Hello,

We supply a large maker of pool kits with the equipment it packs with each pool. Our terms with it are reopened every year, and warranty returns are what count against us. We need a corded robotic cleaner for pool floors that lasts for seasons and that an owner can mend with ordinary hand tools. We expect to deliver 20,000 a year.

It should clean floors of up to 60 m², down to 4 m deep, within a two-hour run. It should move at least 16 m³ of water an hour, hold back dirt down to 50 µm and store 1.4 litres of it. The owner must be able to empty it without tools. It has to ride over raised drain covers, and it mustn't keep to one line across the pool.

The water is chlorinated, from 0 to 45 °C, and the machine also lies in the sun. Sealed electrical parts must meet IP68 at 4 m. With the machine closed, test probe 19 of IEC 61032 (a small child's finger) must not reach anything driven by a motor.

It must run from our poolside supply: isolated 48 V DC, 120 W, limited to 7.5 A at the start. The supply has the timer and the stop button, and reverses its polarity at intervals. Its floating two-core cable is 12 mm thick, with a 6.5 mm sheathed core. Nobody bathes while the cleaner runs.

It has to fit a caddy 650 mm long, 550 mm wide and 350 mm high, and weigh no more than 7.5 kg without the cable. People will snatch it from the water still full, so allow 220 N on whatever they lift it by. They also haul it by the cable; allow 100 N.

We are plastics moulders. Our largest press takes a piece of 600 × 500 mm. Assembly is by hand with screwdrivers, and we can't weld plastics.

Regards

## Design

**What the pool demands**

- Two intake mouths 73 mm wide sweep 146 mm. One pass over 60 m² is 60 / 0.146 = 410 m, or 3.4 m/min for two hours. Tracks overlap, so I aim for about 12 m/min.
- I size the pump for 18 m³/h, which is 5 l/s. Against an estimated 0.08 bar, that is 40 W in the water.
- Lifting puts 220 N on the handle. I size each of two latches for half of it, 110 N straight up. The pull comes at one end, so the lever's extra load on them must be worked out, and how far it prises the halves apart tested.
- Two bags full of wet sand weigh about 30 N. At 4 m the water adds 0.4 bar.

**One motor for suction and travel**

1. *The jet drives the robot.* Through a mouth of 59 mm bore, 5 l/s leaves at 1.8 m/s and pushes with 9 N. Driven wheels would need a second sealed motor, or about 110:1 of reduction from 2,800 rpm to the 26 rpm of a 149 mm wheel at 12 m/min. The jet needs neither.

2. *Two fixed outlets, chosen by polarity.* A swivelling nozzle would need its own actuator and seal. Instead, one shaft carries a propeller at each end, both of the same hand, so each pumps outward in one direction of rotation only. A one-way clutch lets the other stand still. A hinged flap opens with the jet and shuts the idle outlet.

3. *Torque.* The pumping propeller takes an estimated 0.22 N m, the seals and free clutch 0.06. The motor is rated at 0.3. Driving the idle propeller too would use up that 0.02 N m of margin. The clutches are rated at 1.5 N m.

4. *Outlets point 30° upward.* Of the 9 N, 8 N push along the floor and 4.5 N press the wheels down. A grille in each duct has slots of 4.9 mm, under the 5.6 mm of probe 19.

**Never the same line twice**

5. *One axle swings.* With two fixed axles, the robot would run to and fro on one line. The far axle turns 7.5° each way about a centre pivot. A spring brakes one of its wheels: 11 N at a friction of 0.2, on two faces at about 6.4 mm radius, gives 0.4 N at the tread. At 204 mm from the pivot that is 0.08 N m, which swings the axle over at each reversal.

6. *A steering pin limits the swing to one side; the lower body limits it to the other.* The pin has two sockets to choose from, which gives the owner another pattern. I allow 400 N on it when a wheel meets the wall.

7. *Six small wheels under the floor* hang 4 mm clear of the pool and carry the base over drain covers.

**Dirt in, dirt out**

8. *Two bags side by side.* Each has a 68 mm bore and 217 mm of free length, so the pair holds 1.58 litres. One bag of that bore would have to be 385 mm long for 1.4 litres, and the tub is 260. A shorter, fatter one would need about 90 mm of bore, and both intakes would have to be led into it. The mesh is 30 µm polyester.

9. *The bag leaves shut.* Each is strapped to a collar that wedges in a track and carries a rubber inlet flap. A finger hole lifts out the lot.

10. *Two large mouldings close the suction chamber.* The shell's bulkhead presses a sponge strip on the deck from 5 to 3.4 mm. Two rubber-flapped drains empty the tub when the robot is lifted.

11. *Two hand latches* hold the halves. Each hook sits behind a 12° ramp, so its load draws it shut. Its pin has a flat head, which lies along the lower body's wall and so can't turn, and at the other end a spring clip that comes off with a screwdriver; a knurled pin would need a press.

**A dry motor in warm water**

12. *Steel barrel.* The motor takes 120 W and gives 0.28 N m × 293 rad/s = 82 W, so 38 W must leave. Through 1.65 mm of stainless steel and 0.026 m² that costs about 0.2 K. A 3 mm plastic wall would cost about 20 K.

13. *Sealing.* Each end has two lip seals with grease between them, on hard-chromed 8 mm lands (the chrome isn't in the model yet), and an O-ring in the barrel. The caps are PPS-GF40, turned on their spigots and in their bearing seats. Each duct closes round a cap's nose, which holds the propeller's 1 mm tip gap.

**Sun, chlorine and rough hands**

14. *Materials.* Shell, lower body, handle, outlet surrounds and mouths are ASA for the sun. Bushes, pivots, outlet flaps, latches and small wheels are acetal, which slides well when wet. Axles, barrel and shaft are stainless steel 316. Hubs are PP with TPE tyres.

15. *Handle.* 220 N bends the cored grip with about 23 MPa. A 20 mm washer backs each screw behind the shell.

16. *Wheel play.* The plastic between the hubs, 366 mm, grows 0.7 to 0.9 mm more than the steel axle from 20 to 45 °C. Each hub has 1.8 mm of end play, which the spring takes up at the braked one.

17. *Foam floats* keep the robot upright and leave an estimated 0.6 kg of weight in water.

**Cable and wiring**

The cable enters through a flexible boot, gripped by two wedge clamps. Its sheathed core makes a loop over the motor, passes one clip and ends in a sealed two-pin plug. A board inside the motor carries the brushes and the interference parts.

**Making it**

- Moulded: shell, lower body, handle, outlets, ducts, propellers, hubs, latches and small plastic fittings. At 20,000 a year moulds suit them all. Walls get draft, and side holes get slides. The shell's slanted holes are drilled in a jig.
- Overmoulded: tyres on hubs, propellers on clutch cups, one motor cap on its terminal pins.
- Turned: barrel, shaft and cap seats. The shaft is also milled, ground and chromed.
- Sawn: axle tubes and wheel bushes.
- Pressed or expanded in moulds: rubber flaps, foam floats.
- Die-cut: plug gasket and bag mesh, which is then sewn.
- Coiled: drag spring.
- Bought: stator and armature, 6900 bearings, seals, clutches, plug, sponge strip, straps, warning labels, fasteners.

**Putting it together**

1. Fit the brush board and rotor to the brush cap, pass the barrel with its stator over them, and close with two through-bolts.
2. Press in the seals, leak-test, and fit clutches and propellers.
3. Stick the two warning labels on the shell and screw the handle to it. Pass the cable in plug first, then fit boot, clamps and outlets.
4. Plug in the motor beside the upturned shell and close the ducts round its noses.
5. Lay this pump in and fit clamps, guard and floats.
6. Fit small wheels, drain flaps, intakes, axles, steering pin, wheels and gasket to the lower body.
7. Drop in the bags, set the upper body down, fit the latches with their pins and clips, and tank-test.

For service, the upper body lifts off by hand. The cable changes whole, and the wheels come off with one screw each.

**Check against the brief**

| Target | Verdict |
|---|---|
| 650 × 550 × 350 mm | Met: 547 × 473 × 309, axle fully swung |
| 7.5 kg | 5.7 kg by estimate; to be weighed |
| 60 m² in two hours, no fixed line | To be tested |
| 16 m³/h | 18 by estimate; to be tested |
| 1.4 litres, 50 µm | Met: 1.58 litres, 30 µm |
| Emptied without tools; ordinary tools for repair | Emptying met. Repair met for what screws and clips hold; pressed-in seals and bearings need a workshop. So the motor should be sold as a tested spare, propellers included, which a screwdriver can change, though it costs more than a seal. Will you stock it? |
| Lasts for seasons | Not shown: the hours that brushes, seals and clutches last must be worked out and proved by a life test |
| Drain covers | To be tested |
| IP68 at 4 m | To be tested |
| 0 to 45 °C, chlorine, sun | To be tested |
| Probe 19, closed | Met at the outlets: 4.9 mm; intakes to be tested. Drains open: their flaps hang down when the robot is lifted, and the guard's slots pass the 5.6 mm probe. Unless the propellers prove out of its reach, the slots must be narrowed |
| 48 V, 120 W, 7.5 A start | 48 V met by the motor's rating. 120 W not shown: the load of 0.28 N m is an estimate, only 7% under the rated 0.3. Running and starting current to be measured |
| 220 N on the handle | Grip met for one pull at 23 °C: 23 MPa, where ASA yields at about 45. Repeated pulls on a hot grip, its screws and the latches to be tested |
| 12 mm cable, 6.5 mm core | Met: boot's bore 12 mm at its waist, clip 6.5 mm |
| 100 N on the cable | To be tested |
| 600 × 500 mm press | Met: shell 503 × 426, lower body 492 × 446 |
| Assembly with screwdrivers; no welded plastics | No welds: met. Screwdrivers alone: missed, as nuts, socket screws, pressed-in pieces and the brush board's soldered joints need spanners, hex keys, a hand press and a soldering iron. I must know before release: can your benches have these four? |

Weak spots:

- The motor has only 0.02 N m in hand. If the measured load exceeds the rated 0.3 N m, the propellers need a finer pitch.
- The weight in water is small, so a change in mass may mean new floats.
- The guard's slots are 7.2 mm or wider, so the robot mustn't run with its upper body off. An etched steel label beside each latch says to unplug the supply first. Before release, the open upper body must be shown to keep the 12 mm test finger (probe B of IEC 61032) off the propellers.
- 48 V is above the 30 V allowed among bathers. Safety rests on the isolated supply, a 30 mA RCD ahead of it and an empty pool.
- The drag spring (304), the latch clips (301) and the clutches (420) resist chlorine less well than the 316 pieces. Spring and clips should change to 316, and the clutches' seals must be shown to keep water out.
- Chlorine and sun weaken acetal, so the latches need a stabilised grade, aged under load before release.

design.py (build123d, millimetres) builds the pieces and their assembly, and ends with product, the parts list, where each made piece names the folder of its shop programs. Its other words: bodies: what moves as one, the first standing still; joins: how the copies of a body hold; joints: a tree, each at 0 in the pose drawn; after: joints that move first; holds_by: the pair that keeps a setting, or hand, or load; stops: copies that meet at the end of a range; rolls: how it runs on the floor; springs: their two ends; cables: drawn only; order: each copy with the way it comes from, and how far; show: about six seconds of the product at work; comes_out: pulls right out; along: threaded on before the wire is fixed; limbs: a latch, tab or flap that bends as part of its piece; carries: the load of its use; yearly: how many are made in a year; spec: the ratings, loads, sizes and flows of such a product; drives: what moves each axis. Part 1 of 3:

FILE: design.py
"""Jet-driven robotic pool floor cleaner. x across, y along the travel (handle at -y), z up."""
from functools import cache
from math import cos, radians, sin, tan

from build123d import *


# ---- Running gear
WHEEL_R = 74.7
AXLE_Y = 179  # 20 in over the wheels; the handle stands 12 beyond them
AXLE_D, AXLE_WALL, AXLE_L = 9.525, 3.1, 427  # 3/8 in heavy-wall tube, cold drawn
AXLE_THREAD = 11  # M4 in each end
HUB_X, HUB_L, HUB_D, HUB_BORE, HUB_CROWN = 183, 29.6, 15.5, 9.8, 41
RIM_R, RIM_RIDGE, RIM_WALL, SPOKES = 68, 0.8, 2.4, 7
TYRE_IN, TYRE_MID, TYRE_OUT, LUG_OUT = 5, 20.5, 36, 45.5  # along the axle, from the hub's inner end
TREADS, TREAD_DEPTH, LUG_ANGLE = 14, 1.6, 30
BUSH_D, BUSH_BORE = 14.3, 9.8
END_PLAY = 0.9  # behind each hub, and as much before it: the plastics grow 0.9 more than the axle in warm water
THRUST_T = 2  # nylon washer between wheel bush and hub
SWING = 7.5  # of the far axle, each way
PIVOT_D, PIVOT_COLLAR, PIVOT_PLAY = 11.6, 16, 0.3  # the deck stands on the collar, so that the far axle swings with 0.01 N m
PIVOT_SHORT, PIVOT_LONG = 8.8, 22  # the block's sleeve to each side of the pivot
DRAG_D, DRAG_WIRE, DRAG_COILS, DRAG_FREE = 13, 1, 5, 26  # 11 N brake one far wheel: its 0.4 N of drag swing the axle over with 0.08 N m at each reversal
STEER_X, STEER_D, STEER_CORE, SOCKET_Z, SOCKET_L = -153, 13, 6.6, 83.5, 17  # steering pin: 400 N bend it with 18 MPa when a wheel meets the wall
PRONG_D, PRONG_L, PRONG_W = 11, 9, 5  # the pin's forked end
ROLLER_R, ROLLER_Z, ROLLER_W = 27, 31, 5.6  # small wheels
ROLLER_MID, ROLLER_SIDE = (26, 122), (142, 54)
ROLLER_PIN = (4, 16)
PLUG_W, PLUG_T, PLUG_SCREW, POCKET_W = 18, 2.2, 34, 8.4

# ---- Lower body
FLOOR_Z, DECK_Z, TUB_WALL, TUB_DRAFT = 24, 93, 2.6, 1
TUB_X, TUB_Y = 157, 130
WING_X, WING_Y, WING_Z, WING_WALL, WING_SLOT = 212, 55, 27.5, 1.8, (3, 32)
NOTCH_X, NOTCH_Y, NOTCH_Z, NOTCH_FACET = 93, 115, 42, 15
CHEEK_X, CHEEK_T, CHEEK_Y, CHEEK_Z = 166, 3, 218, 62  # plates that carry the axles
SKID_X, SKID_L, SKID_Z = 136.5, 40, 14
DECK_RIBS, DECK_RIB_Z = (-50, 50), 84
FLOOR_RIB_X, FLOOR_RIB_Z = 58.2, 57  # carry the floor under 0.11 bar of suction, with the bags clogged
DRAIN_Y, DRAIN_SINK = 95, 6  # a drain under each floor rib empties the bays on both its sides
DECK_PLAY, DECK_CHAMFER, RISER_PLAY = 1.2, 0.8, 0.6  # to the shell, outside the gasket
SEAL_LINE = [(160.4, 133.4, 8), (144, 133.4, 12), (68, 200, 20)]  # a quarter of the line on which the suction chamber shuts
CHANNEL_W, CHANNEL_H, CHANNEL_WALL = 5.5, 6, 1.6  # on the deck, for the gasket
SPONGE_W = 6.5  # wider than its channel, which holds it by its sides
SPONGE_T, SPONGE_SQUEEZE, BULKHEAD_T = 5, 1.6, 1.4  # the shell's bulkhead presses the gasket, and may stray 2 to either side

# ---- Intakes
INTAKE_X, INTAKE_Z, SCOOP_W, SCOOP_WALL = 99, 64, 77, 2.4
SCOOP_TOP, SCOOP_LIP, LIP_R, SCOOP_RIB = 25.5, (-57, -33), 9, 2
SPIGOT_BORE, SPIGOT_D, SPIGOT_L = 42, 46.4, 2.4
TUBE_SCREW = (14, 147)  # two screws through the deck keep each scoop level
DRUM_R, DRUM_L, DRUM_WEB = 34, 20.5, 18  # the bag's collar
PLATE_W, PLATE_T, PLATE_FOOT, PLATE_TOP, WEDGE = 79, 3.4, 35, 67, 2.6  # the collar's plate wedges in a track on the tub's end wall
TRACK_LIP, TRACK_T, FINGER_D, FINGER_UP = 3, 2, 22, 51
BAG_FROM, BAG_TO, BAG_T = 9, 238, 0.5  # holds 787 cm3
STRAP_STEP = 1.2  # shoulder on the drum that keeps the bag's strap on
CHECK_R, CHECK_T, CHECK_HINGE, CHECK_ROOT, CHECK_SCREW, CHECK_TAB = 24.5, 3.5, 1, 23, 29.3, 18  # rubber flap of the inlets and drains: it dishes 2 under 0.07 bar
CHECK_KEY = (7.4, 4.6, 3)

# ---- Upper shell
WALL, SHELL_DRAFT = 3, 1.5
CROWN = [(0, 225), (40, 221.2), (75, 211), (113, 194), (150, 173.5), (195, 148.5)]  # the roof across the middle
ROOF_R = 500  # the roof along the travel
SHOULDER, SIDE_SLOPE, FACE_SLOPE = (113, 194.5), 43, 41
BUMPER_Y, BUMPER_R, BROW_Z = 250, 700, 98
WAIST_X, WAIST_R = 174, 3600  # the sides are waisted to clear the swinging wheels
SKIRT_X, SKIRT_Z, SKIRT_SAG = 181, 60, 12.4
FACET = ((178, 172), (140, 238))  # in plan, the cut across each corner
POD_X, POD_Y, POD_Z, POD_TOP, POD_SLOPE, POD_GAP = 213.6, 56.6, 118, (145, 165), 7.5, 69
VENT, VENT_D = (152, 160), 5
CROWN_VENT, POD_VENT = 30, (168, 37)  # let the air out at the highest points, inside and outside the bulkhead
SEAT_Z, SEAT_R, SEAT_BOLT = 225.5, 22.5, 14.5  # flat for the cable boot
SHELF_X, SHELF_Z, BEAD_X, BEAD_H = 158, 138, 186, 2  # ledge for each latch
RAMP_X, RAMP_ANGLE, HOOK_L, HOOK_PLAY = 211.9, 12, 4.4, 0.4  # the hook lies past centre behind a ramp, so that its load draws it shut
LATCH_PIVOT, LATCH_W, LATCH_PIN, LATCH_OPEN = (218.5, 80), 40, (4, 54), 60
PIN_HEAD = (18, 2.5, 24.8)  # flat head of a latch's pin: height, thickness, distance from the latch's middle
PIN_CLIP = (3.2, 7.3, 0.6, 25)  # spring clip at the pin's other end: groove, outside, thickness, distance from the latch's middle
LABEL, LABEL_AT = (28, 16, 0.3), (42, 33.7)  # on the pod's flat top, clear of its vent, its ledge and its rounded edges
TONGUE_ROOT, TONGUE_T, TONGUE_LIFT, TAB_H, TAB_LIP = -12, 1.4, 6, 14, 5
BOSS_D, PILOT_D, CLEAR_D = 8.6, 3.4, 4.6  # for No. 8 (4.2) thread-forming screws
SMALL_BOSS_D, SMALL_PILOT_D, SMALL_CLEAR_D = 6.4, 2.3, 3.2  # for 2.9 screws

# ---- Handle
HANDLE_W, LEG_W, HANDLE_T, HANDLE_WALL = 236, 43, 26, 2.8
GRIP_TOP, GRIP_R, GRIP_END_R, GRIP_UNDER, GRIP_UNDER_R, LEG_R = 56, 420, 24, 38, 400, 8.5
GRIP_RIBS = (-45, -15, 15, 45)
FOOT_RIB, FOOT_WASHER = 14, (4.3, 20, 1.5)  # under each foot, two ribs tie the shell to its bulkhead and a washer backs it
HANDLE_UP, HANDLE_SINK = 33.5, 2  # its feet, up the sloping face from the brow and under it
LEG_X = (HANDLE_W - LEG_W) / 2

# ---- Outlets: u across, v up the rim, depths behind the rim
OUTLET, JET_ANGLE = (183, 189.7), 30
RIM = [(0, -50, 0), (36, -44.5, 0), (57, -33, 0), (66, -12, 0), (60, 4.5, 5), (46, 25.5, 18), (26, 43.5, 27), (0, 50, 30)]  # u, v, and the collar's fall at its root
COLLAR_L, COLLAR_WALL, LIP_T = 70, 1.9, 3.2
FLAP_R, FLAP_T, SEAT_DEPTH, FLAP_OPEN = 32.3, 2, 14, 80
HINGE_V, KNUCKLE_R, KNUCKLE_W, HINGE_L, HINGE_D = 30.9, 2.1, 28, 40, 3
RECESS_W, RECESS_V = 54, 35.5
STOP_R, STOP_L, STOP_W = 8, 3, 5.5  # two flat pads stop the open flap, so far from its hinge
THROAT_R, MOUTH_DEPTH = 33.5, 44
SIDE_PAD, TOP_PAD, CUP_T = (47, -6, 29), (0, 43.3, 44), 2  # screws of the surround
DUCT_R, DUCT_WALL, BEND_R, BELL_Y = 30.5, 2.5, 45, 82
GRILLE_DEPTH, GRILLE_R, GRILLE_T, GRILLE_KEY = 52, 32.6, 5, 3
GRILLE_BARS, GRILLE_PITCH = 9, 6.5  # slots of 4.9 keep out a child's finger (IEC 61032 probe 19)
PILOT_Y, PILOT_WALL, STRUT_T, STRUT_R = 71.3, 2.1, 2.2, 38.5  # each duct closes tight round the nose of a motor cap, which centres it on its propeller

# ---- Motor
MOTOR_Z = 152
BARREL_D, BARREL_BORE, BARREL_HALF = 76.2, 72.9, 55  # 3 in x 14 gauge tube, bored
CAP_R, CAP_T, CAP_SPIGOT, SPIGOT_FIT, CAP_BORE = 41, 3.5, 12, 72.7, 65
GROOVE_D, GROOVE_W, GROOVE_AT, CORD = 69, 3.4, 6.5, 2.5
BEARING_D, BEARING_W, BEARING_AT, WEB_BORE = 22, 6, -3, 18  # 6900 bearing
SEAL_W, SEAL_AT, NOSE_D, NOSE_TIP = 7, 7, 29, 28.6  # two 8 x 22 x 7 seals in each nose, with grease between their lips
NOSE_L = SEAL_AT + 2 * SEAL_W
WAVE_T, WAVE_FREE, WAVE_STRIP, WAVE_BORE, WAVE_D = 0.9, 1.6, 0.2, 15.8, 21.8
CAP_PILOT_D = 2.5  # for 2.9 screws in glass-filled plastic
TIE_X, TIE_L, TIE_SEAT, TIE_SEAL_T = 29.5, 130, 7, 1  # through-bolts, sealed under head and dome nut
SHAFT_D, JOURNAL_D, LAND_D, PROP_SEAT_D, PROP_FLAT, SHAFT_THREAD, CENTRE_HOLE = 12, 10, 8, 6, 2.3, 4, 1  # the bearings pass clear over the seals' lands
SHOULDER_Y, LAND_Y, PROP_Y, THREAD_Y, THREAD_RELIEF, SHAFT_HALF = BARREL_HALF + BEARING_AT, 59.5, 87, 103.3, 1.3, 111
PROP_R, PROP_HUB_R, PROP_L, PROP_PITCH, BLADES = 29.5, 9.5, 16, 60, 3
CLUTCH_D, CLUTCH_BORE, CLUTCH_AT, CLUTCH_L = 14, 10, 1.3, 13.5  # a one-way clutch in each hub: only the propeller that pumps is driven
STACK_Y, STACK_L, ARMATURE_R, COMMUTATOR_R = -7, 42, 26, 10
YOKE_T, YOKE_L, YOKE_KEY, YOKE_NOTCH = 4, 64, 10, 2  # tongues of the yoke lie in notches of both caps: they place the magnets and time the brushes
BOARD_R, BOARD_HOLE, BOARD_T, BOARD_AT = 31, 20, 1.6, -6.5
BOARD_SCREWS, BRUSH_X, BRUSH_TAB, BRUSH_TAB_D = ((-16, -19), (16, -19)), 18.5, 4, 1.5
TERMINAL_X, TERMINAL_V, TERMINAL_D, TERMINAL_L, TERMINAL_OUT = 7.5, 24, 3, 21, 8
GASKET_W, GASKET_T, GASKET_ROOM = 9, 2, 1.5  # squeezed by a fifth, it fills 81% of the plug's pocket
PLUG_H, PLUG_RIM, PLUG_SEAT, PLUG_EXIT = 10, 1.2, 8, 5.8  # end first, the plug passes the boot's hole in the shell
CLAMP_X, CLAMP_Z, CLAMP_W, CLAMP_T, CLAMP_GAP = 49, 189.5, 16, 3, 0.4
CLAMP_Y = BARREL_HALF - CLAMP_W / 2  # the clamps lie against the caps' flanges, and so take the thrust
GUARD_R, GUARD_T, GUARD_HALF, GUARD_Z, GUARD_SCREW = 45, 2.4, 88.5, 182.5, (56, 79)
EAR, EAR_T, LUG_T = (42, 97, 183), 3, 3  # the elbows' screws
FLOAT_SCREW, FLOAT_Z, FLOAT_X, FLOAT_L = (95, 35, 183), 132, (66, 138), 262  # the floats right it, keep the bags' collars down, and leave it about 0.6 kg heavier than water

# ---- Cable entry
CABLE_D, BOOT_H = 12, 83.5
TAIL_D, TAIL_L, BOOT_WAIST = 17, 12, 33  # the boot's bore is narrowest at its waist
BOOT_GROOVES, GROOVE_FIRST, GROOVE_PITCH = 7, 44.5, 5.15
JAW_T, JAW_W, JAW_BACK, JAW_SLOPE, JAW_BITE, JAW_RIBS = 8, 19, 20, 20, 1, (-7.5, 7.5)  # cable clamps
THIN_NUT_T = 2.2
CLIP, CLIP_ARM = (49, 0, 200), 10  # beside the motor, where a driver reaches it with the pump in place
SHEATH_D, LOOP_R = 6.5, 20  # 300 of the cable's sheathed core lie in a loop over the motor, and reach a pump that lies outside the shell

LOW = (Align.CENTER, Align.CENTER, Align.MIN)
HIGH = (Align.CENTER, Align.CENTER, Align.MAX)
BOTH = (1, -1)


def rise(angle):
    return tan(radians(angle))


def sine(angle):
    return sin(radians(angle))


def cosine(angle):
    return cos(radians(angle))


# Frames at the handle end; ENDS turns each to the other end
ENDS = (Location(), Rot(0, 0, 180))
OUTLET_AT = Plane((0, -OUTLET[0], OUTLET[1]), (1, 0, 0), (0, -cosine(JET_ANGLE), sine(JET_ANGLE)))
HANDLE_AT = (Pos(0, -BUMPER_Y, BROW_Z) * Rot(FACE_SLOPE, 0, 0) * Pos(0, HANDLE_UP, -HANDLE_SINK))
MOTOR_AT = Pos(0, 0, MOTOR_Z) * Rot(90, 0, 0)
INTAKE_AT = Pos(-INTAKE_X, -TUB_Y - (INTAKE_Z - FLOOR_Z) * rise(TUB_DRAFT), INTAKE_Z) * Rot(TUB_DRAFT, 0, 0)
BEND_LEG = BEND_R * rise(JET_ANGLE / 2)
BEND_Y = OUTLET[0] - (OUTLET[1] - MOTOR_Z) / rise(JET_ANGLE) - BEND_LEG
BEND_DEPTH = (OUTLET[1] - MOTOR_Z) / sine(JET_ANGLE) - BEND_LEG
ELBOW_AT = MOTOR_AT * Pos(0, 0, BEND_Y)
ELBOW_OUT = ELBOW_AT.inverse() * OUTLET_AT.location
ELBOW_LUGS = [Pos(0, 38.8, -6), Pos(0, -38.8, -9), ELBOW_OUT * Pos(0, -41, -GRILLE_DEPTH), *(Pos(0, k * 22.3, PILOT_Y + 3.7 - BEND_Y) for k in BOTH)]
BRUSH_END = ENDS[1] * MOTOR_AT * Pos(0, 0, BARREL_HALF)
PLAIN_END = MOTOR_AT * Pos(0, 0, BARREL_HALF)
BOARD_PLACE = BRUSH_END * Pos(0, 0, BOARD_AT) * Rot(0, 180, 0)
BAG_AT = INTAKE_AT * Pos(0, TUB_WALL, 0) * Rot(0, 0, 180) * Rot(90, 0, 0)
DRAINS = [end * Pos(FLOOR_RIB_X, -DRAIN_Y, FLOOR_Z + DRAIN_SINK) * Rot(0, 180, 0) for end in ENDS]
TUBE_SCREWS = [Pos(k * TUBE_SCREW[0] - INTAKE_X, -TUBE_SCREW[1], DECK_Z) for k in BOTH]
ROLLERS = [end * Pos(x, y, 0) * Rot(0, 0, turn) for end in ENDS for x, y, turn in (
    (-ROLLER_MID[0], -ROLLER_MID[1], 0), (-ROLLER_SIDE[0], -ROLLER_SIDE[1], 180), (ROLLER_SIDE[0], -ROLLER_SIDE[1], 180))]
STEER_HOLES = [AXLE_Y + STEER_X * rise(a) - (BUSH_D + STEER_D) / 2 / cosine(a) for a in (SWING, 0)]
CHEEK_FACE = CHEEK_X + CHEEK_T / 2 + 0.2
WHEEL_BUSH_L = HUB_X - END_PLAY - THRUST_T - PIVOT_LONG
HUB_GAP = AXLE_L / 2 - HUB_X - HUB_L  # to the wheel's washer; the drag spring closes it on its side
DRAG_L = PIVOT_LONG + END_PLAY + HUB_GAP - PIVOT_SHORT
TONGUE_UP = BEAD_H + HOOK_PLAY + 0.3
PLUG_WIDE = GASKET_W + 2 * (GASKET_ROOM + PLUG_RIM)
PADS = [(-SIDE_PAD[0], *SIDE_PAD[1:]), SIDE_PAD, TOP_PAD]


def face(points, plane=Plane.XZ):
    """A flat outline through (a, b), or (a, b, corner radius)."""
    clockwise = sum(p[0] * q[1] - p[1] * q[0] for p, q in zip(points, [*points[1:], points[0]])) < 0
    shape = Face(Wire.make_polygon([(p[0], p[1], 0) for p in (points[::-1] if clockwise else points)]))
    for a, b, *radius in points:
        if radius:
            shape = shape.fillet_2d(radius[0], [shape.vertices().sort_by_distance((a, b, 0))[0]])
    return plane * (shape if shape.normal_at().Z > 0 else -shape)


def mirrored(half):
    """An outline's points from those of its right half."""
    return half + [(-p[0], *p[1:]) for p in half[::-1] if p[0]]


def post(at, d, length, draft=0.6):
    """A boss or pin that is d across at z = 0 of its place, and grows upward with its draft."""
    return at * Solid.make_cone(d / 2, d / 2 + length * rise(draft), length)


def pilot(at, depth, d=PILOT_D):
    """The cored hole for a thread-forming screw, from its mouth upward."""
    return post(at, d + 0.15, depth, -0.55)


def rib(points, plane, thick, tip, draft=0.5):
    """A rib on an upright plane: so thick at the height of its tip, thicker toward its root."""
    heights = [p[1] for p in points]
    wedge = face([(k * (thick / 2 + abs(h - tip) * rise(draft)), h) for k, h in ((1, min(heights) - 1), (1, max(heights) + 1), (-1, max(heights) + 1), (-1, min(heights) - 1))],
                 Plane(plane.origin - plane.x_dir * 400, -plane.z_dir, plane.x_dir))
    return Solid.extrude(face(points, plane.offset(-5)), plane.z_dir * 10) & Solid.extrude(wedge, plane.x_dir * 800)


def creases(part, where):
    """The edges at which two faces meet at an angle, chosen by their middle."""
    sides = {}
    for side in part.faces():
        for edge in side.edges():
            sides.setdefault(edge, []).append(side)
    return [e for e, two in sides.items() if len(two) == 2 and where(e @ 0.5) and two[0].normal_at(e @ 0.5).get_angle(two[1].normal_at(e @ 0.5)) > 6]


# ---------------------------------------------------------------- upper body
def end_body(t):
    """The bumper and the sloping face above it at the handle end, t under the skin."""
    centre, r, brow = BUMPER_R - BUMPER_Y, BUMPER_R - t, BROW_Z - t * rise((90 - FACE_SLOPE) / 2)
    profile = [(0, 0), (r + brow * rise(SHELL_DRAFT), 0), (r, brow, 10 - t), (r - (240 - brow) / rise(FACE_SLOPE), 240), (0, 240)]
    axis = Axis((0, centre, 0), (0, 0, 1))
    return Solid.revolve(face([(centre - a, *rest) for a, *rest in profile], Plane.YZ).rotate(axis, -60), 120, axis)


def corner_cut(t):
    """Leaves a facet over a flat ledge at one corner of the bumper."""
    a, b = map(Vector, FACET)
    along, ledge = (b - a).normalized(), DECK_Z + WALL - t
    plane = Plane(a + along * 110, (along.Y, -along.X, 0), -along)
    return Solid.extrude(face([(-t, ledge, 6 + t), (50, ledge), (50, 170), (-t - 5, 170)], plane), along * -220)


def pods(t):
    with BuildPart() as body:
        with BuildSketch(Plane.XY.offset(70 - t)):
            grow = (DECK_Z - 70 + t) * rise(SHELL_DRAFT) - t
            Rectangle(2 * (POD_X + grow), 2 * (POD_Y + grow))
        extrude(amount=130, taper=SHELL_DRAFT)
        for k in BOTH:
            up = Vector(k * sine(POD_SLOPE), 0, cosine(POD_SLOPE))
            split(bisect_by=Plane(Vector(k * POD_TOP[0], 0, POD_TOP[1]) - up * t, z_dir=up), keep=Keep.BOTTOM)
        fillet(body.edges().filter_by(lambda e: e.center().Z > 80 and abs(e.center().X) > 20), 12 - t)
    return body.part


@cache
def skin(t):
    """The shell's outside as a solid (t = 0), or the room under a wall of t."""
    crown = Edge.make_spline([Vector(x, z) for x, z in mirrored(CROWN)[len(CROWN):] + CROWN])
    crown = [crown @ (k / 12) + (crown % (k / 12)).cross(Vector(0, 0, 1)) * t for k in range(13)]
    across = Axis((0, 0, CROWN[0][1] - ROOF_R), (1, 0, 0))
    with BuildPart() as body:
        with BuildSketch(Plane.XZ, mode=Mode.PRIVATE) as roof:
            with BuildLine():
                Spline(crown)
                Polyline(crown[-1], (crown[-1].X, -50), (crown[0].X, -50), crown[0])
            make_face()
        revolve(roof.sketch.rotate(across, -44).faces(), across, 88)
        split(bisect_by=Plane.XY.offset(30 - t))
        for k, end in zip(BOTH, ENDS):
            up = Vector(k * sine(SIDE_SLOPE), 0, cosine(SIDE_SLOPE))
            split(bisect_by=Plane(Vector(k * SHOULDER[0], 0, SHOULDER[1]) - up * t, z_dir=up), keep=Keep.BOTTOM)
            add(end * end_body(t), mode=Mode.INTERSECT)
        for k in BOTH:
            add(post(Pos(k * (WAIST_X + WAIST_R), 0, 0) * Rot(0, 0, 90), 2 * (WAIST_R + t - SKIRT_Z * rise(SHELL_DRAFT)), 240, SHELL_DRAFT), mode=Mode.SUBTRACT)
        fillet(creases(body.part, lambda p: abs(p.X) < 125 and p.Z > 150 and abs(p.Y) > 50), 14 - t)
        fillet(creases(body.part, lambda p: abs(p.X) < 125 and p.Z > 150), 14 - t)
        fillet(creases(body.part, lambda p: p.Z > 31), 10 - t)
        corners = [corner_cut(t), corner_cut(t).mirror(Plane.YZ)]
        add([end * corner for end in ENDS for corner in corners], mode=Mode.SUBTRACT)
        fillet(creases(body.part, lambda p: p.Z > 31), 4 - t)
        add(pods(t))
        fillet(creases(body.part, lambda p: p.Z > 72 and abs(p.Y) < 70), 10 + t)
        # hollow for the fingers behind the grip
        with BuildSketch(HANDLE_AT * Pos(0, 6, 33) * Rot(-90, 0, 0), mode=Mode.PRIVATE) as hollow:
            Ellipse(115 + t, 38 + t)
            split(bisect_by=Plane.XZ)
        revolve(hollow.sketch.faces(), Axis((HANDLE_AT * Pos(0, 6, 33)).position, (1, 0, 0)), mode=Mode.SUBTRACT)
        fillet(creases(body.part, lambda p: abs(p.X) < 75 and p.Y < -150 and p.Z > 100), 10 - t)
        # flats for the handle's feet and for the boot
        with BuildSketch(HANDLE_AT * Pos(0, 0, -t)):
            with Locations((LEG_X, 0), (-LEG_X, 0)):
                RectangleRounded(LEG_W + 1.5 - t, HANDLE_T + 1.5 - t, 8.5 - t / 2)
        extrude(amount=-9, taper=-50)
        fillet(body.edges(Select.NEW).sort_by_distance((50, -300, 0)), 8 + t)
        add(Pos(0, 0, SEAT_Z - t - 6) * Solid.make_cone(SEAT_R + (WALL - t) * 0.65 + 6 * rise(25), SEAT_R + (WALL - t) * 0.65, 6))
        # ledges for the latches
        for k in BOTH:
            with BuildSketch(Plane.XY.offset(SHELF_Z - t)):
                with Locations((k * (SHELF_X + 30), 0)):
                    RectangleRounded(60 + 2 * t, LATCH_W + 6 + 2 * t, 3 + t)
            extrude(amount=35, taper=-3, mode=Mode.SUBTRACT)
    return body.part


def rim(grow, depth=0.0, root=0):
    """The outlet's rounded triangle, grown by so much; root is 1 where the collar has run into the roof."""
    points = mirrored(RIM)
    moved = []
    for before, (u, v, fall), after in zip(points[-1:] + points, points, points[1:] + points[:1]):
        here = Vector(u, v)
        along = ((here - Vector(before[:2])).normalized() + (Vector(after[:2]) - here).normalized()).normalized()
        moved.append(here + Vector(along.Y, -along.X) * grow + Vector(0, -root * fall, -depth))
    return Wire([Edge.make_spline(moved, periodic=True, parameters=list(range(len(moved) + 1)))])


def collar_body(grow, root_grow):
    return Solid.make_loft([OUTLET_AT * rim(grow, LIP_T), Pos(0, COLLAR_L, 0) * (OUTLET_AT * rim(root_grow, LIP_T, 1))], ruled=True)


def shell_openings():
    """The window for the mouth and the flats for the surround's bosses, all open along y."""
    window = Plane((0, -110, 175), (1, 0, 0), (0, -1, 0)) * Face(Wire.make_ellipse(35.2, 24.8))
    flats = [OUTLET_AT * Pos(u, v, -depth) * Face(Wire.make_circle(7.5 if u else 4.8)) for u, v, depth in PADS]
    return [Solid.extrude(window, (0, -82, 0)), *(Solid.extrude(flat, (0, -12, 0)) for flat in flats)]


def skirt_notch(y, half, top, r):
    return [(y - half - 4.5, 40), (y + half + 4.5, 40), (y + half, top, r), (y - half, top, r)]


def under_skirt(lift=0.0):
    """All that lies under the shell's lower edge: it sags at the bumpers and rises over the axles and the wings."""
    sag_r = (SKIRT_X ** 2 + SKIRT_SAG ** 2) / (2 * SKIRT_SAG)
    with BuildPart() as under:
        with BuildSketch(Plane.XZ):
            Rectangle(640, 2 * (SKIRT_Z + 2 + lift))
            with Locations((0, SKIRT_Z - SKIRT_SAG + sag_r + lift)):
                Circle(sag_r, mode=Mode.SUBTRACT)
        extrude(amount=340, both=True)
        for y, half, top, r in ((0, POD_GAP, POD_Z, 2), (-AXLE_Y, 34, 85.5, 9), (AXLE_Y, 34, 85.5, 9)):
            notch = skirt_notch(y, half + lift, top + lift, r + lift)
            for k in BOTH:
                extrude(face(notch, Plane.YZ.offset(k * CHEEK_X)), 160, dir=(k, 0, 0))
    return under.part


def vents():
    corners = [Pos(j * x, k * y, z) for x, y, z in ((*VENT, 130), (*POD_VENT, 150)) for j in BOTH for k in BOTH]
    return [post(at, VENT_D - 0.4, 25, 1) for at in (*corners, *(Pos(0, k * CROWN_VENT, 212) for k in BOTH))]


def seal_band(z, high, inner, outer, draft=0.0):
    """A wall along the seal's line, from inner to outer at its foot; it thickens upward by its draft."""
    half = SEAL_LINE + [(-x, y, r) for x, y, r in SEAL_LINE[::-1]]
    line = face(half + [(-x, -y, r) for x, y, r in half], Plane.XY).outer_wire()
    outside, inside = (Solid.make_loft([Pos(0, 0, z + up) * line.offset_2d(grow + k * up * rise(draft)) for up in (0, high)], ruled=True) for k, grow in ((1, outer), (-1, inner)))
    return outside - inside


def shell_bosses():
    """x, y and the height of each screw boss's end inside the shell."""
    sets = [(CLAMP_X, CLAMP_Y, CLAMP_Z + CLAMP_GAP), (*GUARD_SCREW, GUARD_Z), EAR, FLOAT_SCREW]
    return [(j * x, k * y, z) for x, y, z in sets for j in BOTH for k in BOTH] + [CLIP]


def ceiling(x, y):
    """The height of the roof's underside."""
    return max(point.Z for point, _ in skin(WALL).find_intersection_points(Axis((x, y, 0), (0, 0, 1))))


def ramp_z(x):
    """The height of the ramp on a pod's ledge."""
    return SHELF_Z + (x - RAMP_X + HOOK_L + 2) * rise(RAMP_ANGLE)


def shell_holes():
    """Drilled after moulding: where, which way, size and depth. The cable's hole takes the sprue away."""
    outlet = [(end * OUTLET_AT.location * Pos(u, v, -depth), CLEAR_D, 6) for end in ENDS for u, v, depth in PADS]
    handle = [(HANDLE_AT * Pos(k * LEG_X, 0, 0), CLEAR_D, 6) for k in BOTH]
    return [*outlet, *handle, (Pos(0, 0, SEAT_Z + 9), TAIL_D, 19)]


@cache
def shell_moulding():
    with BuildPart() as inside:  # bosses, saddles and pads
        for x, y, z in shell_bosses():
            add(post(Pos(x, y, z), BOSS_D, 226 - z))
        add(seal_band(DECK_Z + SPONGE_T - SPONGE_SQUEEZE, 90, -BULKHEAD_T / 2, BULKHEAD_T / 2, 0.52))
        (x0, y0, _), (x1, y1, _) = SEAL_LINE[1:]
        for x in (LEG_X - FOOT_RIB, LEG_X + FOOT_RIB):
            y = -y0 - (y1 - y0) * (x0 - x) / (x0 - x1)
            add([rib([(-BUMPER_Y, BROW_Z - 3), (y, BROW_Z + 22), (y, 180), (-BUMPER_Y, 180)], Plane.YZ.offset(k * x), 1.4, BROW_Z) for k in BOTH])
        for y in (CLAMP_Y, -CLAMP_Y):
            for k in BOTH:
                saddle = [(k * 14, MOTOR_Z + 12), (k * 36, MOTOR_Z + 12), (k * 37, 226), (k * 12, 226)]
                add(rib(saddle, Plane.XZ.offset(y), 1.8, MOTOR_Z + 12))
        with Locations(MOTOR_AT):
            Cylinder(BARREL_D / 2, 2 * BARREL_HALF, mode=Mode.SUBTRACT)
        top, tip = SEAT_Z - WALL, SEAT_Z - WALL - JAW_T
        ramp = [(JAW_BACK + 0.03 - rise(JAW_SLOPE), top + 1), (JAW_BACK + 0.03 + JAW_T * rise(JAW_SLOPE), tip), (JAW_BACK + 7, tip), (JAW_BACK + 14, top + 1)]
        for end in ENDS:
            add([end * rib(ramp, Plane.XZ.offset(y), 1.8, tip) for y in JAW_RIBS])  # the cable clamps slide up these
            with Locations([end * Pos(SEAT_BOLT + 0.5, k * 4.4, top - THIN_NUT_T) for k in BOTH]):  # keep the thin nut from turning
                Box(5, 1.6, THIN_NUT_T + 1, align=LOW)
            for u, v, depth in PADS:
                with Locations(end * OUTLET_AT.location * Pos(u, v + (-0.5 if u else 0.8), -depth - WALL)):
                    Box(20 if u else 14, 23 if u else 15, 11, align=LOW)
    with BuildPart() as shell:
        add(skin(0))
        for end in ENDS:
            add(end * (collar_body(0, 1.5) - collar_body(-COLLAR_WALL, -COLLAR_WALL - 0.9)))
            roots = shell.edges(Select.NEW).sort_by_distance((50, -200, 0))
            outer = max(Wire.combine(roots), key=lambda loop: loop.length)
            fillet(roots.filter_by(lambda e: outer.distance_to(e @ 0.5) < 0.1), 3)
        add(skin(WALL) - inside.part, mode=Mode.SUBTRACT)
        add(under_skirt(), mode=Mode.SUBTRACT)
        add([end * opening for end in ENDS for opening in shell_openings()], mode=Mode.SUBTRACT)
        bead = [(BEAD_X - 0.03, SHELF_Z - 1), (BEAD_X + 4, SHELF_Z - 1), (BEAD_X + 0.9, SHELF_Z + BEAD_H), (BEAD_X, SHELF_Z + BEAD_H)]
        slope = [(RAMP_X - 9, ramp_z(RAMP_X - 9)), (RAMP_X + 0.2, ramp_z(RAMP_X - 9)), (RAMP_X, ramp_z(RAMP_X))]
        for end in ENDS:  # the bead that the latch's tongue snaps over, and the ramp for its hook
            extrude([end * face(bead), end * face(slope)], LATCH_W / 2, both=True)
        add([pilot(Pos(x, y, z), ceiling(x, y) - z - 0.5) for x, y, z in shell_bosses()], mode=Mode.SUBTRACT)
        add(vents(), mode=Mode.SUBTRACT)
        with Locations((SEAT_BOLT, 0, SEAT_Z), (-SEAT_BOLT, 0, SEAT_Z)):  # for the cable clamps' screws
            CounterSinkHole(2.2, 4.5, 6, 90)
    return shell.part


def make_upper_shell():
    with BuildPart() as shell:
        add(shell_moulding())
        add([at * Pos(0, 0, -depth) * Solid.make_cylinder(d / 2, depth + 1) for at, d, depth in shell_holes()], mode=Mode.SUBTRACT)
    return shell.part


def handle_body(t):
    """The handle's outside (t = 0), or the room that is cored out of it from the shell's side."""
    with BuildPart() as body:
        with BuildSketch(Plane.XY.offset(-t)):
            RectangleRounded(HANDLE_W - 2 * t, HANDLE_T - 2 * t, 11 - t)
        extrude(amount=70, taper=0.8)
        with BuildSketch(Plane.XZ) as arch:
            with Locations((0, GRIP_TOP - GRIP_R)):
                Circle(GRIP_R - t)
            Rectangle(HANDLE_W + 2 - 2 * t, 130, mode=Mode.INTERSECT)
            fillet(arch.vertices().filter_by(lambda v: v.Y > 0 and abs(v.X) > 50), GRIP_END_R - t)
        extrude(amount=30, both=True, mode=Mode.INTERSECT)
        fillet(creases(body.part, lambda p: p.Z > 10), 9.5 - t)
    return body.part


def between_legs(grow, draft):
    """The room between the legs, whose inner corners are rounded; it narrows upward by its draft."""
    x, y = HANDLE_W / 2 - LEG_W + grow, HANDLE_T / 2 + 0.5 - grow
    side = [(x + 9, -60), (x + 9, -y), (x, -y, LEG_R - grow), (x, y, LEG_R - grow), (x + 9, y), (x + 9, 60)]
    return Solid.extrude_taper(face(mirrored(side), Plane.XY.offset(-5)), (0, 0, 65), draft)


def under_grip():
    return between_legs(-0.4, 0.6) & Pos(0, 0, GRIP_UNDER - GRIP_UNDER_R) * Rot(90, 0, 0) * Pos(0, 0, -70) * Solid.make_cylinder(GRIP_UNDER_R, 140)


def make_handle():
    with BuildPart() as room:  # cored, ribbed and bossed
        add(handle_body(HANDLE_WALL))
        add(between_legs(1.2, -0.55) - between_legs(-0.4, 0.6), mode=Mode.SUBTRACT)
        add([post(Pos(k * LEG_X, 0, -5), BOSS_D + 0.4, 60) for k in BOTH], mode=Mode.SUBTRACT)
        add([rib([(-15, -5), (15, -5), (15, 60), (-15, 60)], Plane.YZ.offset(x), 1, 0) for x in (-LEG_X, *GRIP_RIBS, LEG_X)], mode=Mode.SUBTRACT)
    with BuildPart() as handle:
        add(handle_body(0))
        add(room.part, mode=Mode.SUBTRACT)
        add(under_grip(), mode=Mode.SUBTRACT)
        for k in BOTH:
            add([pilot(Pos(k * LEG_X, 0, 0), 7, 5.2), pilot(Pos(k * LEG_X, 0, 7), 34)], mode=Mode.SUBTRACT)
    return handle.part


def throat(r, depth):
    return Pos(0, 0, -depth) * Rot(0, 0, -90) * Wire.make_circle(r)


def throat_outline(grow):
    """The opening for the flap and its hinge."""
    with BuildSketch() as outline:
        Circle(THROAT_R + 0.1 + grow)
        with Locations((0, RECESS_V - 9)):
            RectangleRounded(RECESS_W + 2 * grow, 18 + 2 * grow, 2.5 + grow)
    return outline.sketch


def hinge_seat():
    """The groove for the flap's pins, open to the back."""
    r, axis = HINGE_D / 2 + 0.2, KNUCKLE_R - SEAT_DEPTH
    groove = [(HINGE_V + k * wide, z, *more) for k, wide, z, *more in ((-1, r + 0.2, axis - 4), (1, r + 0.2, axis - 4), (1, r, axis + r, r - 0.1), (-1, r, axis + r, r - 0.1))]
    return Solid.extrude(face(groove, Plane.YZ.offset(-HINGE_L / 2 - 0.3)), (HINGE_L + 0.6, 0, 0))


def make_outlet_surround():
    back = SEAT_DEPTH - 0.1
    with BuildPart() as surround:
        loft([Face(rim(-0.15)), Face(rim(0, LIP_T))], ruled=True)
        fillet(surround.edges().sort_by(Axis.Z)[-1], 1.2)
        loft([Face(rim(-COLLAR_WALL - 0.9, LIP_T)), Face(throat(THROAT_R + 3, back))], ruled=True)
        with BuildSketch(Plane.XY.offset(-back)):
            with Locations((0, RECESS_V - 7.2)):
                RectangleRounded(RECESS_W + 3.6, 18, 4)
        extrude(amount=back - 2, taper=-1)
        add([post(Pos(u, v, -depth + (CUP_T if u else 0)), BOSS_D - 0.4, depth - 2 - (CUP_T if u else 0), 0.55) for u, v, depth in PADS])
        loft([Face(rim(-3.3, -0.1)), Face(throat(THROAT_R, 11))], ruled=True, mode=Mode.SUBTRACT)
        extrude(Pos(0, 0, -back - 1) * throat_outline(0), back, taper=-0.6, mode=Mode.SUBTRACT)
        for k in BOTH:  # lugs over the flap's pins
            lug = [(HINGE_V - 3.2, -back), (RECESS_V + 1, -back), (RECESS_V + 1, KNUCKLE_R - SEAT_DEPTH + 3.2), (HINGE_V - 3.2, KNUCKLE_R - SEAT_DEPTH + 3.2, 3)]
            front = [(k * (KNUCKLE_W / 2 + 0.3), -back - 1), (k * (KNUCKLE_W / 2 + 0.6), 0), (k * (RECESS_W / 2 + 0.9), 0), (k * (RECESS_W / 2 + 0.9), -back - 1)]
            add(Solid.extrude(face(lug, Plane.YZ), (k * RECESS_W, 0, 0)) & Solid.extrude(face(front), (0, 60, 0)))
            tip = KNUCKLE_R - SEAT_DEPTH + STOP_R + STOP_L / 2
            stop = [(HINGE_V - 0.07, tip - 7), (HINGE_V, tip), (HINGE_V + 1.4, tip), (RECESS_V + 1, tip - 4.5), (RECESS_V + 1, tip - 7)]
            extrude(face(stop, Plane.YZ.offset(k * (KNUCKLE_W / 2 + 0.6))), STOP_W + 1, dir=(k, 0, 0))
        add(hinge_seat(), mode=Mode.SUBTRACT)
        add([pilot(Pos(u, v, (CUP_T if u else 0) - depth), depth - 9 - (CUP_T if u else 0)) for u, v, depth in PADS], mode=Mode.SUBTRACT)
    return surround.part


def make_outlet_flap():
    """Its origin lies on the hinge."""
    with BuildPart() as flap:
        with BuildSketch(Plane.XY.offset(-KNUCKLE_R)):
            with Locations((0, -HINGE_V)):
                Circle(FLAP_R)
            Rectangle(2 * FLAP_R, 8.6, mode=Mode.SUBTRACT)
            Rectangle(KNUCKLE_W, 6, align=(Align.CENTER, Align.MAX))
        extrude(amount=FLAP_T)
        Cylinder(KNUCKLE_R, KNUCKLE_W, rotation=(0, 90, 0))
        Cylinder(HINGE_D / 2, HINGE_L, rotation=(0, 90, 0))
        near, far = STOP_R - STOP_L / 2, STOP_R + STOP_L / 2 - 0.2
        pad = [(0.3 - near, -1), *((-r * sine(FLAP_OPEN), r * cosine(FLAP_OPEN)) for r in (near, far)), (-far - 0.3, -1)]
        for k in BOTH:
            extrude(face(pad, Plane.YZ.offset(k * (KNUCKLE_W / 2 + 1))), STOP_W, dir=(k, 0, 0))
    return flap.part


def make_outlet_mouth():
    u, v, depth = SIDE_PAD
    with BuildPart() as mouth:
        with BuildSketch(Plane.XY.offset(-SEAT_DEPTH)):
            Circle(THROAT_R + 1)
            with Locations((0, RECESS_V - 10.5)):
                RectangleRounded(RECESS_W + 3, 24, 4)
            with Locations((0, v)):
                SlotCenterToCenter(2 * u, 15)
        extrude(amount=-DUCT_WALL)
        revolve(face([(0, -SEAT_DEPTH - 1), (DUCT_R + 2.6, -SEAT_DEPTH - 1), (DUCT_R + 2.3, -MOUTH_DEPTH), (0, -MOUTH_DEPTH)]), Axis.Z)
        add([post(Pos(k * u, v, -depth), BOSS_D + 4.4, depth - SEAT_DEPTH - 1) for k in BOTH])
        add([post(Pos(k * u, v, CUP_T - depth), BOSS_D + 0.2, depth) for k in BOTH], mode=Mode.SUBTRACT)
        revolve(face([(0, -SEAT_DEPTH), (DUCT_R - 1, -SEAT_DEPTH), (DUCT_R, -MOUTH_DEPTH), (0, -MOUTH_DEPTH)]), Axis.Z, mode=Mode.SUBTRACT)
        with Locations((u, v, -depth), (-u, v, -depth)):
            Cylinder(CLEAR_D / 2, 2 * CUP_T + 1, mode=Mode.SUBTRACT)
    return mouth.part


def make_outlet_grille():
    half = GRILLE_T / 2
    with BuildPart() as grille:
        for k in range(GRILLE_BARS):
            x = (k - (GRILLE_BARS - 1) / 2) * GRILLE_PITCH
            extrude(face([(x - 0.6, -half), (x + 0.6, -half), (x + 0.8, 0), (x + 0.6, half), (x - 0.6, half), (x - 0.8, 0)]), GRILLE_R, both=True)
        extrude(face([(-0.6, -half), (0.6, -half), (0.8, 0), (0.6, half), (-0.6, half), (-0.8, 0)], Plane.YZ), GRILLE_R, both=True)
        Cylinder(DUCT_R + 0.3, GRILLE_T, mode=Mode.INTERSECT)
        revolve(face([(DUCT_R - 0.3, -half), (DUCT_R + 0.6, -half), (GRILLE_R, -1), (GRILLE_R, 1), (DUCT_R + 0.6, half), (DUCT_R - 0.3, half), (DUCT_R - 0.5, 0)]), Axis.Z)
        with PolarLocations(GRILLE_R, 2):  # notches for the elbows' keys
            Box(3.2, GRILLE_KEY + 0.3, GRILLE_T, mode=Mode.SUBTRACT)
        split(bisect_by=Plane.XZ.offset(0.5 - GRILLE_R))  # a flat sinks the gate's mark
    return grille.part


def duct_pilot():
    """The section of the ring that grips a cap's nose; its lip lies before the outer seal."""
    start, end, grip, out = PILOT_Y - BEND_Y, BARREL_HALF + NOSE_L - BEND_Y, NOSE_TIP / 2 - 0.02, NOSE_D / 2 + PILOT_WALL
    return [(grip, start), (out, start + 0.2), (out, end + 2), (WEB_BORE / 2, end + 1.7), (WEB_BORE / 2, end + 0.2), (grip, end + 0.05)]


def elbow_half(side):
    """Half of the duct from a propeller up to the mouth, with the ring that centres it on the motor and the ear that steadies it in the shell."""
    r, out, bell, at = DUCT_R, DUCT_R + DUCT_WALL, BELL_Y - BEND_Y, -GRILLE_DEPTH
    groove = [(r, at - 3.1), (GRILLE_R + 0.15, at - 1.15), (GRILLE_R + 0.15, at + 1.15), (r, at + 3.1)]
    spout = [(r, -BEND_DEPTH), *groove, (r, -MOUTH_DEPTH - 0.2), (out, -MOUTH_DEPTH - 0.5), (out, at + 4), (out + 2.1, at + 2), (out + 2.1, at - 2), (out, at - 4), (out, -BEND_DEPTH)]
    top, along = EAR[2] - MOTOR_Z, EAR[1] - BEND_Y
    with BuildPart() as half:
        revolve(face([(r, 0), (r, bell + 3.2, 3), (r + 3.4, bell), (out + 2.6, bell + 1.6), (out, bell + 4.2), (out, 0)]), Axis.Z)
        with BuildSketch():
            Circle(out)
            Circle(r, mode=Mode.SUBTRACT)
        revolve(axis=Axis((0, BEND_R, 0), (-1, 0, 0)), revolution_arc=JET_ANGLE)
        add(ELBOW_OUT * Solid.revolve(face(spout), 360, Axis.Z))
        revolve(face(duct_pilot()), Axis.Z)
        _, (root, behind), (_, before), *_ = duct_pilot()
        strut = [(root - 1, behind + 1), (STRUT_R, bell - 5, 3), (STRUT_R, bell + 2.5), (out + 1, bell + 2.5), (r + 3.4, bell + 0.1), (root - 1, before - 0.24)]
        extrude([face([(k * a, *rest) for a, *rest in strut], Plane.YZ) for k in BOTH], STRUT_T, both=True)
        split(bisect_by=Plane.YZ, keep=Keep.TOP if side > 0 else Keep.BOTTOM)
        with Locations(ELBOW_OUT * Pos(side * (GRILLE_R - 0.4), 0, at)):  # keeps the grille from turning
            Box(2, GRILLE_KEY, GRILLE_T + 0.6)
        for lug in ELBOW_LUGS:  # the left half has the bosses, the right the screws' heads
            inward = -1 if lug.position.Y > 0 else 1
            tab = [(-inward * 4.8, -4.8, 4.5), (inward * 7.4, -4.8), (inward * 7.4, 4.8), (-inward * 4.8, 4.8, 4.5)]
            extrude(lug * face(tab, Plane.YZ), LUG_T, dir=(side, 0, 0))
            hole = lug * Rot(0, side * 90, 0)
            if side < 0:
                add(post(hole, BOSS_D, 12, -0.7))
            add(pilot(hole, 12) if side < 0 else post(hole, CLEAR_D, 12), mode=Mode.SUBTRACT)
    with BuildPart() as ear:
        shelf = [(x, top - EAR_T / 2 + k * (EAR_T / 2 + (EAR[0] - 2 - x) * rise(0.55))) for x, k in ((8, -1), (EAR[0] + 6, -1), (EAR[0] + 6, 1), (8, 1))]
        extrude(face(shelf, Plane.XY.offset(along)), 8, both=True)
        extrude(face([(7, along - 7), (EAR[0] + 7, along - 6), (EAR[0] + 7, along + 6), (7, along + 7)]), 50, both=True, mode=Mode.INTERSECT)
        add(Plane((0, 0, along), (0, 1, 0), (1, 0, 0)) * rib([(top - 1, 8), (top - 1, EAR[0] - 5.5), (2, out - 1), (2, 8)], Plane.XZ, 1.8, EAR[0]))
        with BuildSketch(Plane.XZ.offset(-top - 1)):
            with Locations((EAR[0] + 5, along)):
                SlotCenterToCenter(10, CLEAR_D)
        extrude(amount=EAR_T + 2, mode=Mode.SUBTRACT)
        Cylinder(r + 1, 80, mode=Mode.SUBTRACT)
    return half.part + (ear.part if side > 0 else ear.part.mirror(Plane.YZ))


def make_elbow_left():
    return elbow_half(-1)


def make_elbow_right():
    return elbow_half(1)


def trough(t):
    """The guard's room (t = 0), or its outside over a wall of t. The origin lies on the motor's axis."""
    r, top = GUARD_R + t, GUARD_Z - MOTOR_Z + (0 if t else 2)
    foot = (r * cosine(2), -r * sine(2))
    with BuildPart() as body:
        with BuildSketch(Plane.XZ):
            with BuildLine():
                ThreePointArc(foot, (0, -r), (-foot[0], foot[1]))
                Polyline(foot, *mirrored([(foot[0] + (top - foot[1]) * rise(2), top)]), (-foot[0], foot[1]))
            make_face()
        extrude(amount=GUARD_HALF + 2, both=True)
        half = GUARD_HALF - GUARD_T + t
        extrude(face(mirrored([(half - 0.2, -50), (half + 0.7, 40)]), Plane.YZ), 60, both=True, mode=Mode.INTERSECT)
    return body.part


def guard_cutout():
    r = DUCT_R + DUCT_WALL + 1
    return Solid.extrude(face(mirrored([(r, -r, r - 1), (r + 4.5, 45)]), Plane.XZ.offset(-100)), (0, -200, 0))


def make_motor_guard():
    top = GUARD_Z - MOTOR_Z
    with BuildPart() as guard:
        add(trough(GUARD_T))
        for j in BOTH:
            for k in BOTH:
                x, y = GUARD_SCREW
                tab = [(j * GUARD_R, k * y - 8), (j * (x + 6), k * y - 7, 5), (j * (x + 6), k * y + 7, 5), (j * GUARD_R, k * y + 8)]
                extrude(face(tab, Plane.XY.offset(top)), -EAR_T)
                with Locations((j * x, k * y, top)):
                    Hole(CLEAR_D / 2, EAR_T)
        add([trough(0), guard_cutout()], mode=Mode.SUBTRACT)
        slots = [face([(12 * n - 4.1, -50), (12 * n + 4.1, -50), (12 * n + 3.6, -9), (12 * n - 3.6, -9)], Plane.YZ.offset(k * 4)) for n in range(-6, 7) for k in BOTH]
        add([Solid.extrude(slot, (slot.center().X * 12, 0, 0)) for slot in slots], mode=Mode.SUBTRACT)
    return guard.part


def clamp_room(t=0.0):
    """The room for the motor in a clamp (t = 0), or the clamp's outside over a wall of t."""
    r, top = BARREL_D / 2 + t, CLAMP_Z - MOTOR_Z + (0 if t else 2)
    foot = (r * cosine(3), -r * sine(3))
    with BuildPart() as body:
        with BuildSketch(Plane.XZ):
            with BuildLine():
                ThreePointArc(foot, (0, -r), (-foot[0], foot[1]))
                Polyline(foot, *mirrored([(foot[0] + (top - foot[1]) * rise(3), top)]), (-foot[0], foot[1]))
            make_face()
        extrude(amount=40, both=True)
    return body.part


def make_motor_clamp():
    top = CLAMP_Z - MOTOR_Z
    with BuildPart() as clamp:
        add(clamp_room(CLAMP_T))
        with Locations((0, 0, top)):
            Box(2 * CLAMP_X + 12, 80, CLAMP_T, align=HIGH)
        fillet(clamp.edges(Select.NEW).filter_by(Axis.Y), 1.5)
        add(clamp_room(), mode=Mode.SUBTRACT)
        extrude(face(mirrored([(CLAMP_W / 2 - 0.9, -45), (CLAMP_W / 2, top + 1)]), Plane.YZ), 60, both=True, mode=Mode.INTERSECT)
        with Locations((CLAMP_X, 0, top), (-CLAMP_X, 0, top)):
            Hole(CLEAR_D / 2, CLAMP_T)
    return clamp.part


def make_float():
    """Its origin lies under its screws, on its lower face."""
    x, y, z = FLOAT_SCREW
    with BuildPart() as block:
        with BuildSketch():
            with Locations((sum(FLOAT_X) / 2 - x, 0)):
                RectangleRounded(FLOAT_X[1] - FLOAT_X[0], FLOAT_L, 10)
        extrude(amount=80, taper=1.5)
        roof = [(FLOAT_X[0] - 2, FLOAT_Z - 9), (FLOAT_X[1] + 2, FLOAT_Z - 9), (FLOAT_X[1] + 2, 155), (110, 190, 60), (FLOAT_X[0] - 2, 209)]
        across = Axis((0, 0, CROWN[0][1] - ROOF_R - FLOAT_Z), (1, 0, 0))
        revolve(face([(a - x, b - FLOAT_Z, *r) for a, b, *r in roof]).rotate(across, -20), across, 40, mode=Mode.INTERSECT)
        for k in BOTH:  # tight on the shell's bosses, whose ends take the washers
            add(post(Pos(0, k * y, z - FLOAT_Z), BOSS_D - 0.6, 25), mode=Mode.SUBTRACT)
            add(post(Pos(0, k * y, z - FLOAT_Z) * Rot(180, 0, 0), 17.5, 60, 1), mode=Mode.SUBTRACT)
    return block.part


def make_cable_clamp():
    """A jaw with a sloping back. Its nut draws it up the shell's ribs, so that it squeezes the boot's tail into the cable's jacket."""
    with BuildPart() as clamp:
        with BuildSketch(Plane.XY.offset(-JAW_T)):
            Rectangle(3 * JAW_BACK, JAW_W)
        extrude(amount=JAW_T, taper=1)
        extrude(face([(1.2, 0), (JAW_BACK, 0), (JAW_BACK + JAW_T * rise(JAW_SLOPE), -JAW_T), (1, -JAW_T)]), JAW_W, both=True, mode=Mode.INTERSECT)
        add(post(Pos(0, 0, -JAW_T), TAIL_D - 2 * JAW_BITE, JAW_T), mode=Mode.SUBTRACT)
        with BuildSketch(Plane.XY.offset(-JAW_T)):
            with Locations((SEAT_BOLT - JAW_BITE / 2, 0)):
                SlotCenterToCenter(JAW_BITE, CLEAR_D)
        extrude(amount=JAW_T, taper=-1, mode=Mode.SUBTRACT)
        with BuildSketch(Plane.XY.offset(-2 * THIN_NUT_T)) as pocket:  # cored out round the nut that locks the screw to the shell
            Rectangle(JAW_BACK - 1.3, JAW_W - 4.6, align=(Align.MIN, Align.CENTER))
            Circle(TAIL_D / 2 + 0.8, mode=Mode.SUBTRACT)
            fillet(pocket.vertices(), 0.8)
        extrude(amount=2 * THIN_NUT_T, taper=-1, mode=Mode.SUBTRACT)
    return clamp.part

# ---------------------------------------------------------------- motor
def make_motor_barrel():
    with BuildPart() as barrel:
        out, bore = BARREL_D / 2, BARREL_BORE / 2
        ends = [(bore, BARREL_HALF - 2), (bore + 0.6, BARREL_HALF), (out - 0.3, BARREL_HALF), (out, BARREL_HALF - 0.3)]  # the bore's mouth leads the O-ring in
        revolve(face(ends + [(r, -z) for r, z in ends[::-1]]), Axis.Z)
    return barrel.part


def spigot_profile():
    """The turned outside of a cap's spigot, from its end to the flange."""
    r, root = SPIGOT_FIT / 2, GROOVE_D / 2
    return [(r - 0.8, -CAP_SPIGOT), (r, 0.8 - CAP_SPIGOT), (r, -GROOVE_AT - GROOVE_W / 2), (root, -GROOVE_AT - GROOVE_W / 2), (root, GROOVE_W / 2 - GROOVE_AT), (r, GROOVE_W / 2 - GROOVE_AT), (r, 0)]


def seat_floor(brushes):
    return BEARING_AT + BEARING_W + (0 if brushes else WAVE_T)


def seat_bore(brushes):
    """The bearing is pressed into the brush cap, and slides against its wave washer in the other."""
    return BEARING_D + (-0.04 if brushes else 0.02)


def terminal_places():
    return [Pos(k * TERMINAL_X, TERMINAL_V, CAP_T + TERMINAL_OUT - TERMINAL_L) for k in BOTH]


def cap_moulding(brushes):
    """A cap as moulded, with stock on its spigot and in its bearing seat. z = 0 lies on the barrel's end."""
    boss_end = BEARING_AT - 1
    profile = [(WEB_BORE / 2, seat_floor(True) - 0.3), (WEB_BORE / 2, SEAL_AT), (BEARING_D / 2 - 0.13, SEAL_AT), (BEARING_D / 2, NOSE_L - 0.6), (BEARING_D / 2 + 0.4, NOSE_L), (NOSE_TIP / 2, NOSE_L, 0.8),
               (NOSE_TIP / 2, PILOT_Y - BARREL_HALF - 0.2), (NOSE_D / 2, CAP_T, 1), (CAP_R - 0.1, CAP_T, 2), (CAP_R, 0), (SPIGOT_FIT / 2 + 0.4, 0), (SPIGOT_FIT / 2 + 0.25, -CAP_SPIGOT), (CAP_BORE / 2 + 0.15, -CAP_SPIGOT), (CAP_BORE / 2, 0), (NOSE_D / 2, 0),
               (NOSE_D / 2 - 0.1, boss_end), (BEARING_D / 2 - 0.25, boss_end), (BEARING_D / 2 - 0.35, seat_floor(True) - 0.3)]
    with BuildPart() as cap:
        revolve(face(profile), Axis.Z)
        with PolarLocations(0, 5, start_angle=158, angular_range=280):
            add(rib([(NOSE_D / 2 - 1, CAP_T - 1), (CAP_R - 4, CAP_T - 1), (CAP_R - 4, CAP_T + 0.6), (NOSE_D / 2 - 1, 12)], Plane.XZ, 1.8, 14))
        with Locations((0, 0, YOKE_NOTCH - CAP_SPIGOT)):
            Box(2 * CAP_R, YOKE_KEY + 0.3, YOKE_NOTCH + 1, align=HIGH, mode=Mode.SUBTRACT)
        for k in BOTH:
            add(post(Pos(k * TIE_X, 0, TIE_SEAT) * Rot(180, 0, 0), 9.6, TIE_SEAT - 1))
            add(post(Pos(k * TIE_X, 0, 0), 4.3, TIE_SEAT), mode=Mode.SUBTRACT)
        if not brushes:
            return cap.part
        with BuildSketch(Plane.XY.offset(boss_end)):  # the terminal pins are moulded in
            with Locations((0, TERMINAL_V)):
                SlotCenterToCenter(2 * TERMINAL_X, 7.4)
        extrude(amount=1 - boss_end, taper=-1)
        add([at * make_terminal_pin() for at in terminal_places()], mode=Mode.SUBTRACT)
        add([post(Pos(x, y, BOARD_AT), SMALL_BOSS_D, 1 - BOARD_AT) for x, y in (*BOARD_SCREWS, (0, TERMINAL_V))])
        add(Pos(0, TERMINAL_V, -4.8) * Solid.make_cylinder(CAP_PILOT_D / 2, 10), mode=Mode.SUBTRACT)
        add([Pos(x, y, BOARD_AT) * Solid.make_cylinder(CAP_PILOT_D / 2, 2 - BOARD_AT) for x, y in BOARD_SCREWS], mode=Mode.SUBTRACT)
    return cap.part


def motor_cap(brushes):
    with BuildPart() as cap:
        add(cap_moulding(brushes))
        revolve(face([*spigot_profile(), (CAP_R, 0), (CAP_R, -CAP_SPIGOT)]), Axis.Z, mode=Mode.SUBTRACT)
        r, mouth = seat_bore(brushes) / 2, BEARING_AT - 1
        revolve(face([(0, mouth), (r + 0.5, mouth), (r, mouth + 0.5), (r, seat_floor(brushes)), (0, seat_floor(brushes))]), Axis.Z, mode=Mode.SUBTRACT)
    return cap.part


def make_motor_end_cap():
    return motor_cap(False)


def make_motor_brush_cap():
    return motor_cap(True)


def shaft_profile():
    """One end of the shaft, from its tip to the bearing's shoulder: (diameter, distance from the middle)."""
    return [(SHAFT_THREAD - 1, SHAFT_HALF), (SHAFT_THREAD, SHAFT_HALF - 0.5), (SHAFT_THREAD, THREAD_Y), (PROP_SEAT_D - 0.4, THREAD_Y), (PROP_SEAT_D, THREAD_Y - 0.2), (PROP_SEAT_D, PROP_Y),
            (LAND_D - 0.8, PROP_Y), (LAND_D, PROP_Y - 1.2), (LAND_D, LAND_Y), (JOURNAL_D - 0.8, LAND_Y), (JOURNAL_D, LAND_Y - 1), (JOURNAL_D, SHOULDER_Y), (SHAFT_D - 0.8, SHOULDER_Y), (SHAFT_D, SHOULDER_Y - 0.4)]


def make_motor_shaft():
    end = [(0, SHAFT_HALF - CENTRE_HOLE), (CENTRE_HOLE * rise(30), SHAFT_HALF), *((d / 2, z) for d, z in shaft_profile())]
    with BuildPart() as shaft:
        revolve(face(end + [(r, -z) for r, z in end[::-1]]), Axis.Z)
        for k in BOTH:  # thread reliefs, and flats that drive the clutches
            add(Pos(0, 0, k * (THREAD_Y + THREAD_RELIEF / 2) - THREAD_RELIEF / 2) * ring(SHAFT_THREAD - 0.9, SHAFT_THREAD + 0.4, THREAD_RELIEF), mode=Mode.SUBTRACT)
            with Locations((0, PROP_FLAT + 2, k * (PROP_Y + THREAD_Y + 0.5) / 2)):
                Box(PROP_SEAT_D, 4, THREAD_Y + 0.5 - PROP_Y, mode=Mode.SUBTRACT)
    return shaft.part


def blade_sections():
    """Angle, height of the middle, outer radius and half thickness of the sections through one blade."""
    return [(a, PROP_L / 2 + a * PROP_PITCH / 360, PROP_R - 6 * (a / 42) ** 4, 1.5 - 0.8 * (a / 42) ** 2) for a in range(-42, 43, 12)]


def make_propeller():
    blade = Solid.make_loft([(Rot(0, 0, a) * face([(PROP_HUB_R - 1, z - t), (r, z - t * 0.7), (r, z + t * 0.7), (PROP_HUB_R - 1, z + t)])).outer_wire() for a, z, r, t in blade_sections()])
    with BuildPart() as propeller:
        Cone(PROP_HUB_R + 0.18, PROP_HUB_R, PROP_L, rotation=(0, 0, 180 / BLADES), align=LOW)
        with PolarLocations(0, BLADES):
            add(blade)
        seat, lip = CLUTCH_D / 2, CLUTCH_AT + CLUTCH_L  # moulded round the clutch's knurled cup
        revolve(face([(0, 0), (seat + 0.1, 0), (seat, CLUTCH_AT), (seat, lip), (CLUTCH_BORE / 2 + 0.5, lip), (CLUTCH_BORE / 2 + 0.5, PROP_L), (0, PROP_L)]), Axis.Z, mode=Mode.SUBTRACT)
    return propeller.part


def make_clutch_cup():
    """The clutch's outer race with its rollers, where it lies in the propeller."""
    return Pos(0, 0, CLUTCH_AT) * ring(CLUTCH_BORE + 0.06, CLUTCH_D, CLUTCH_L)
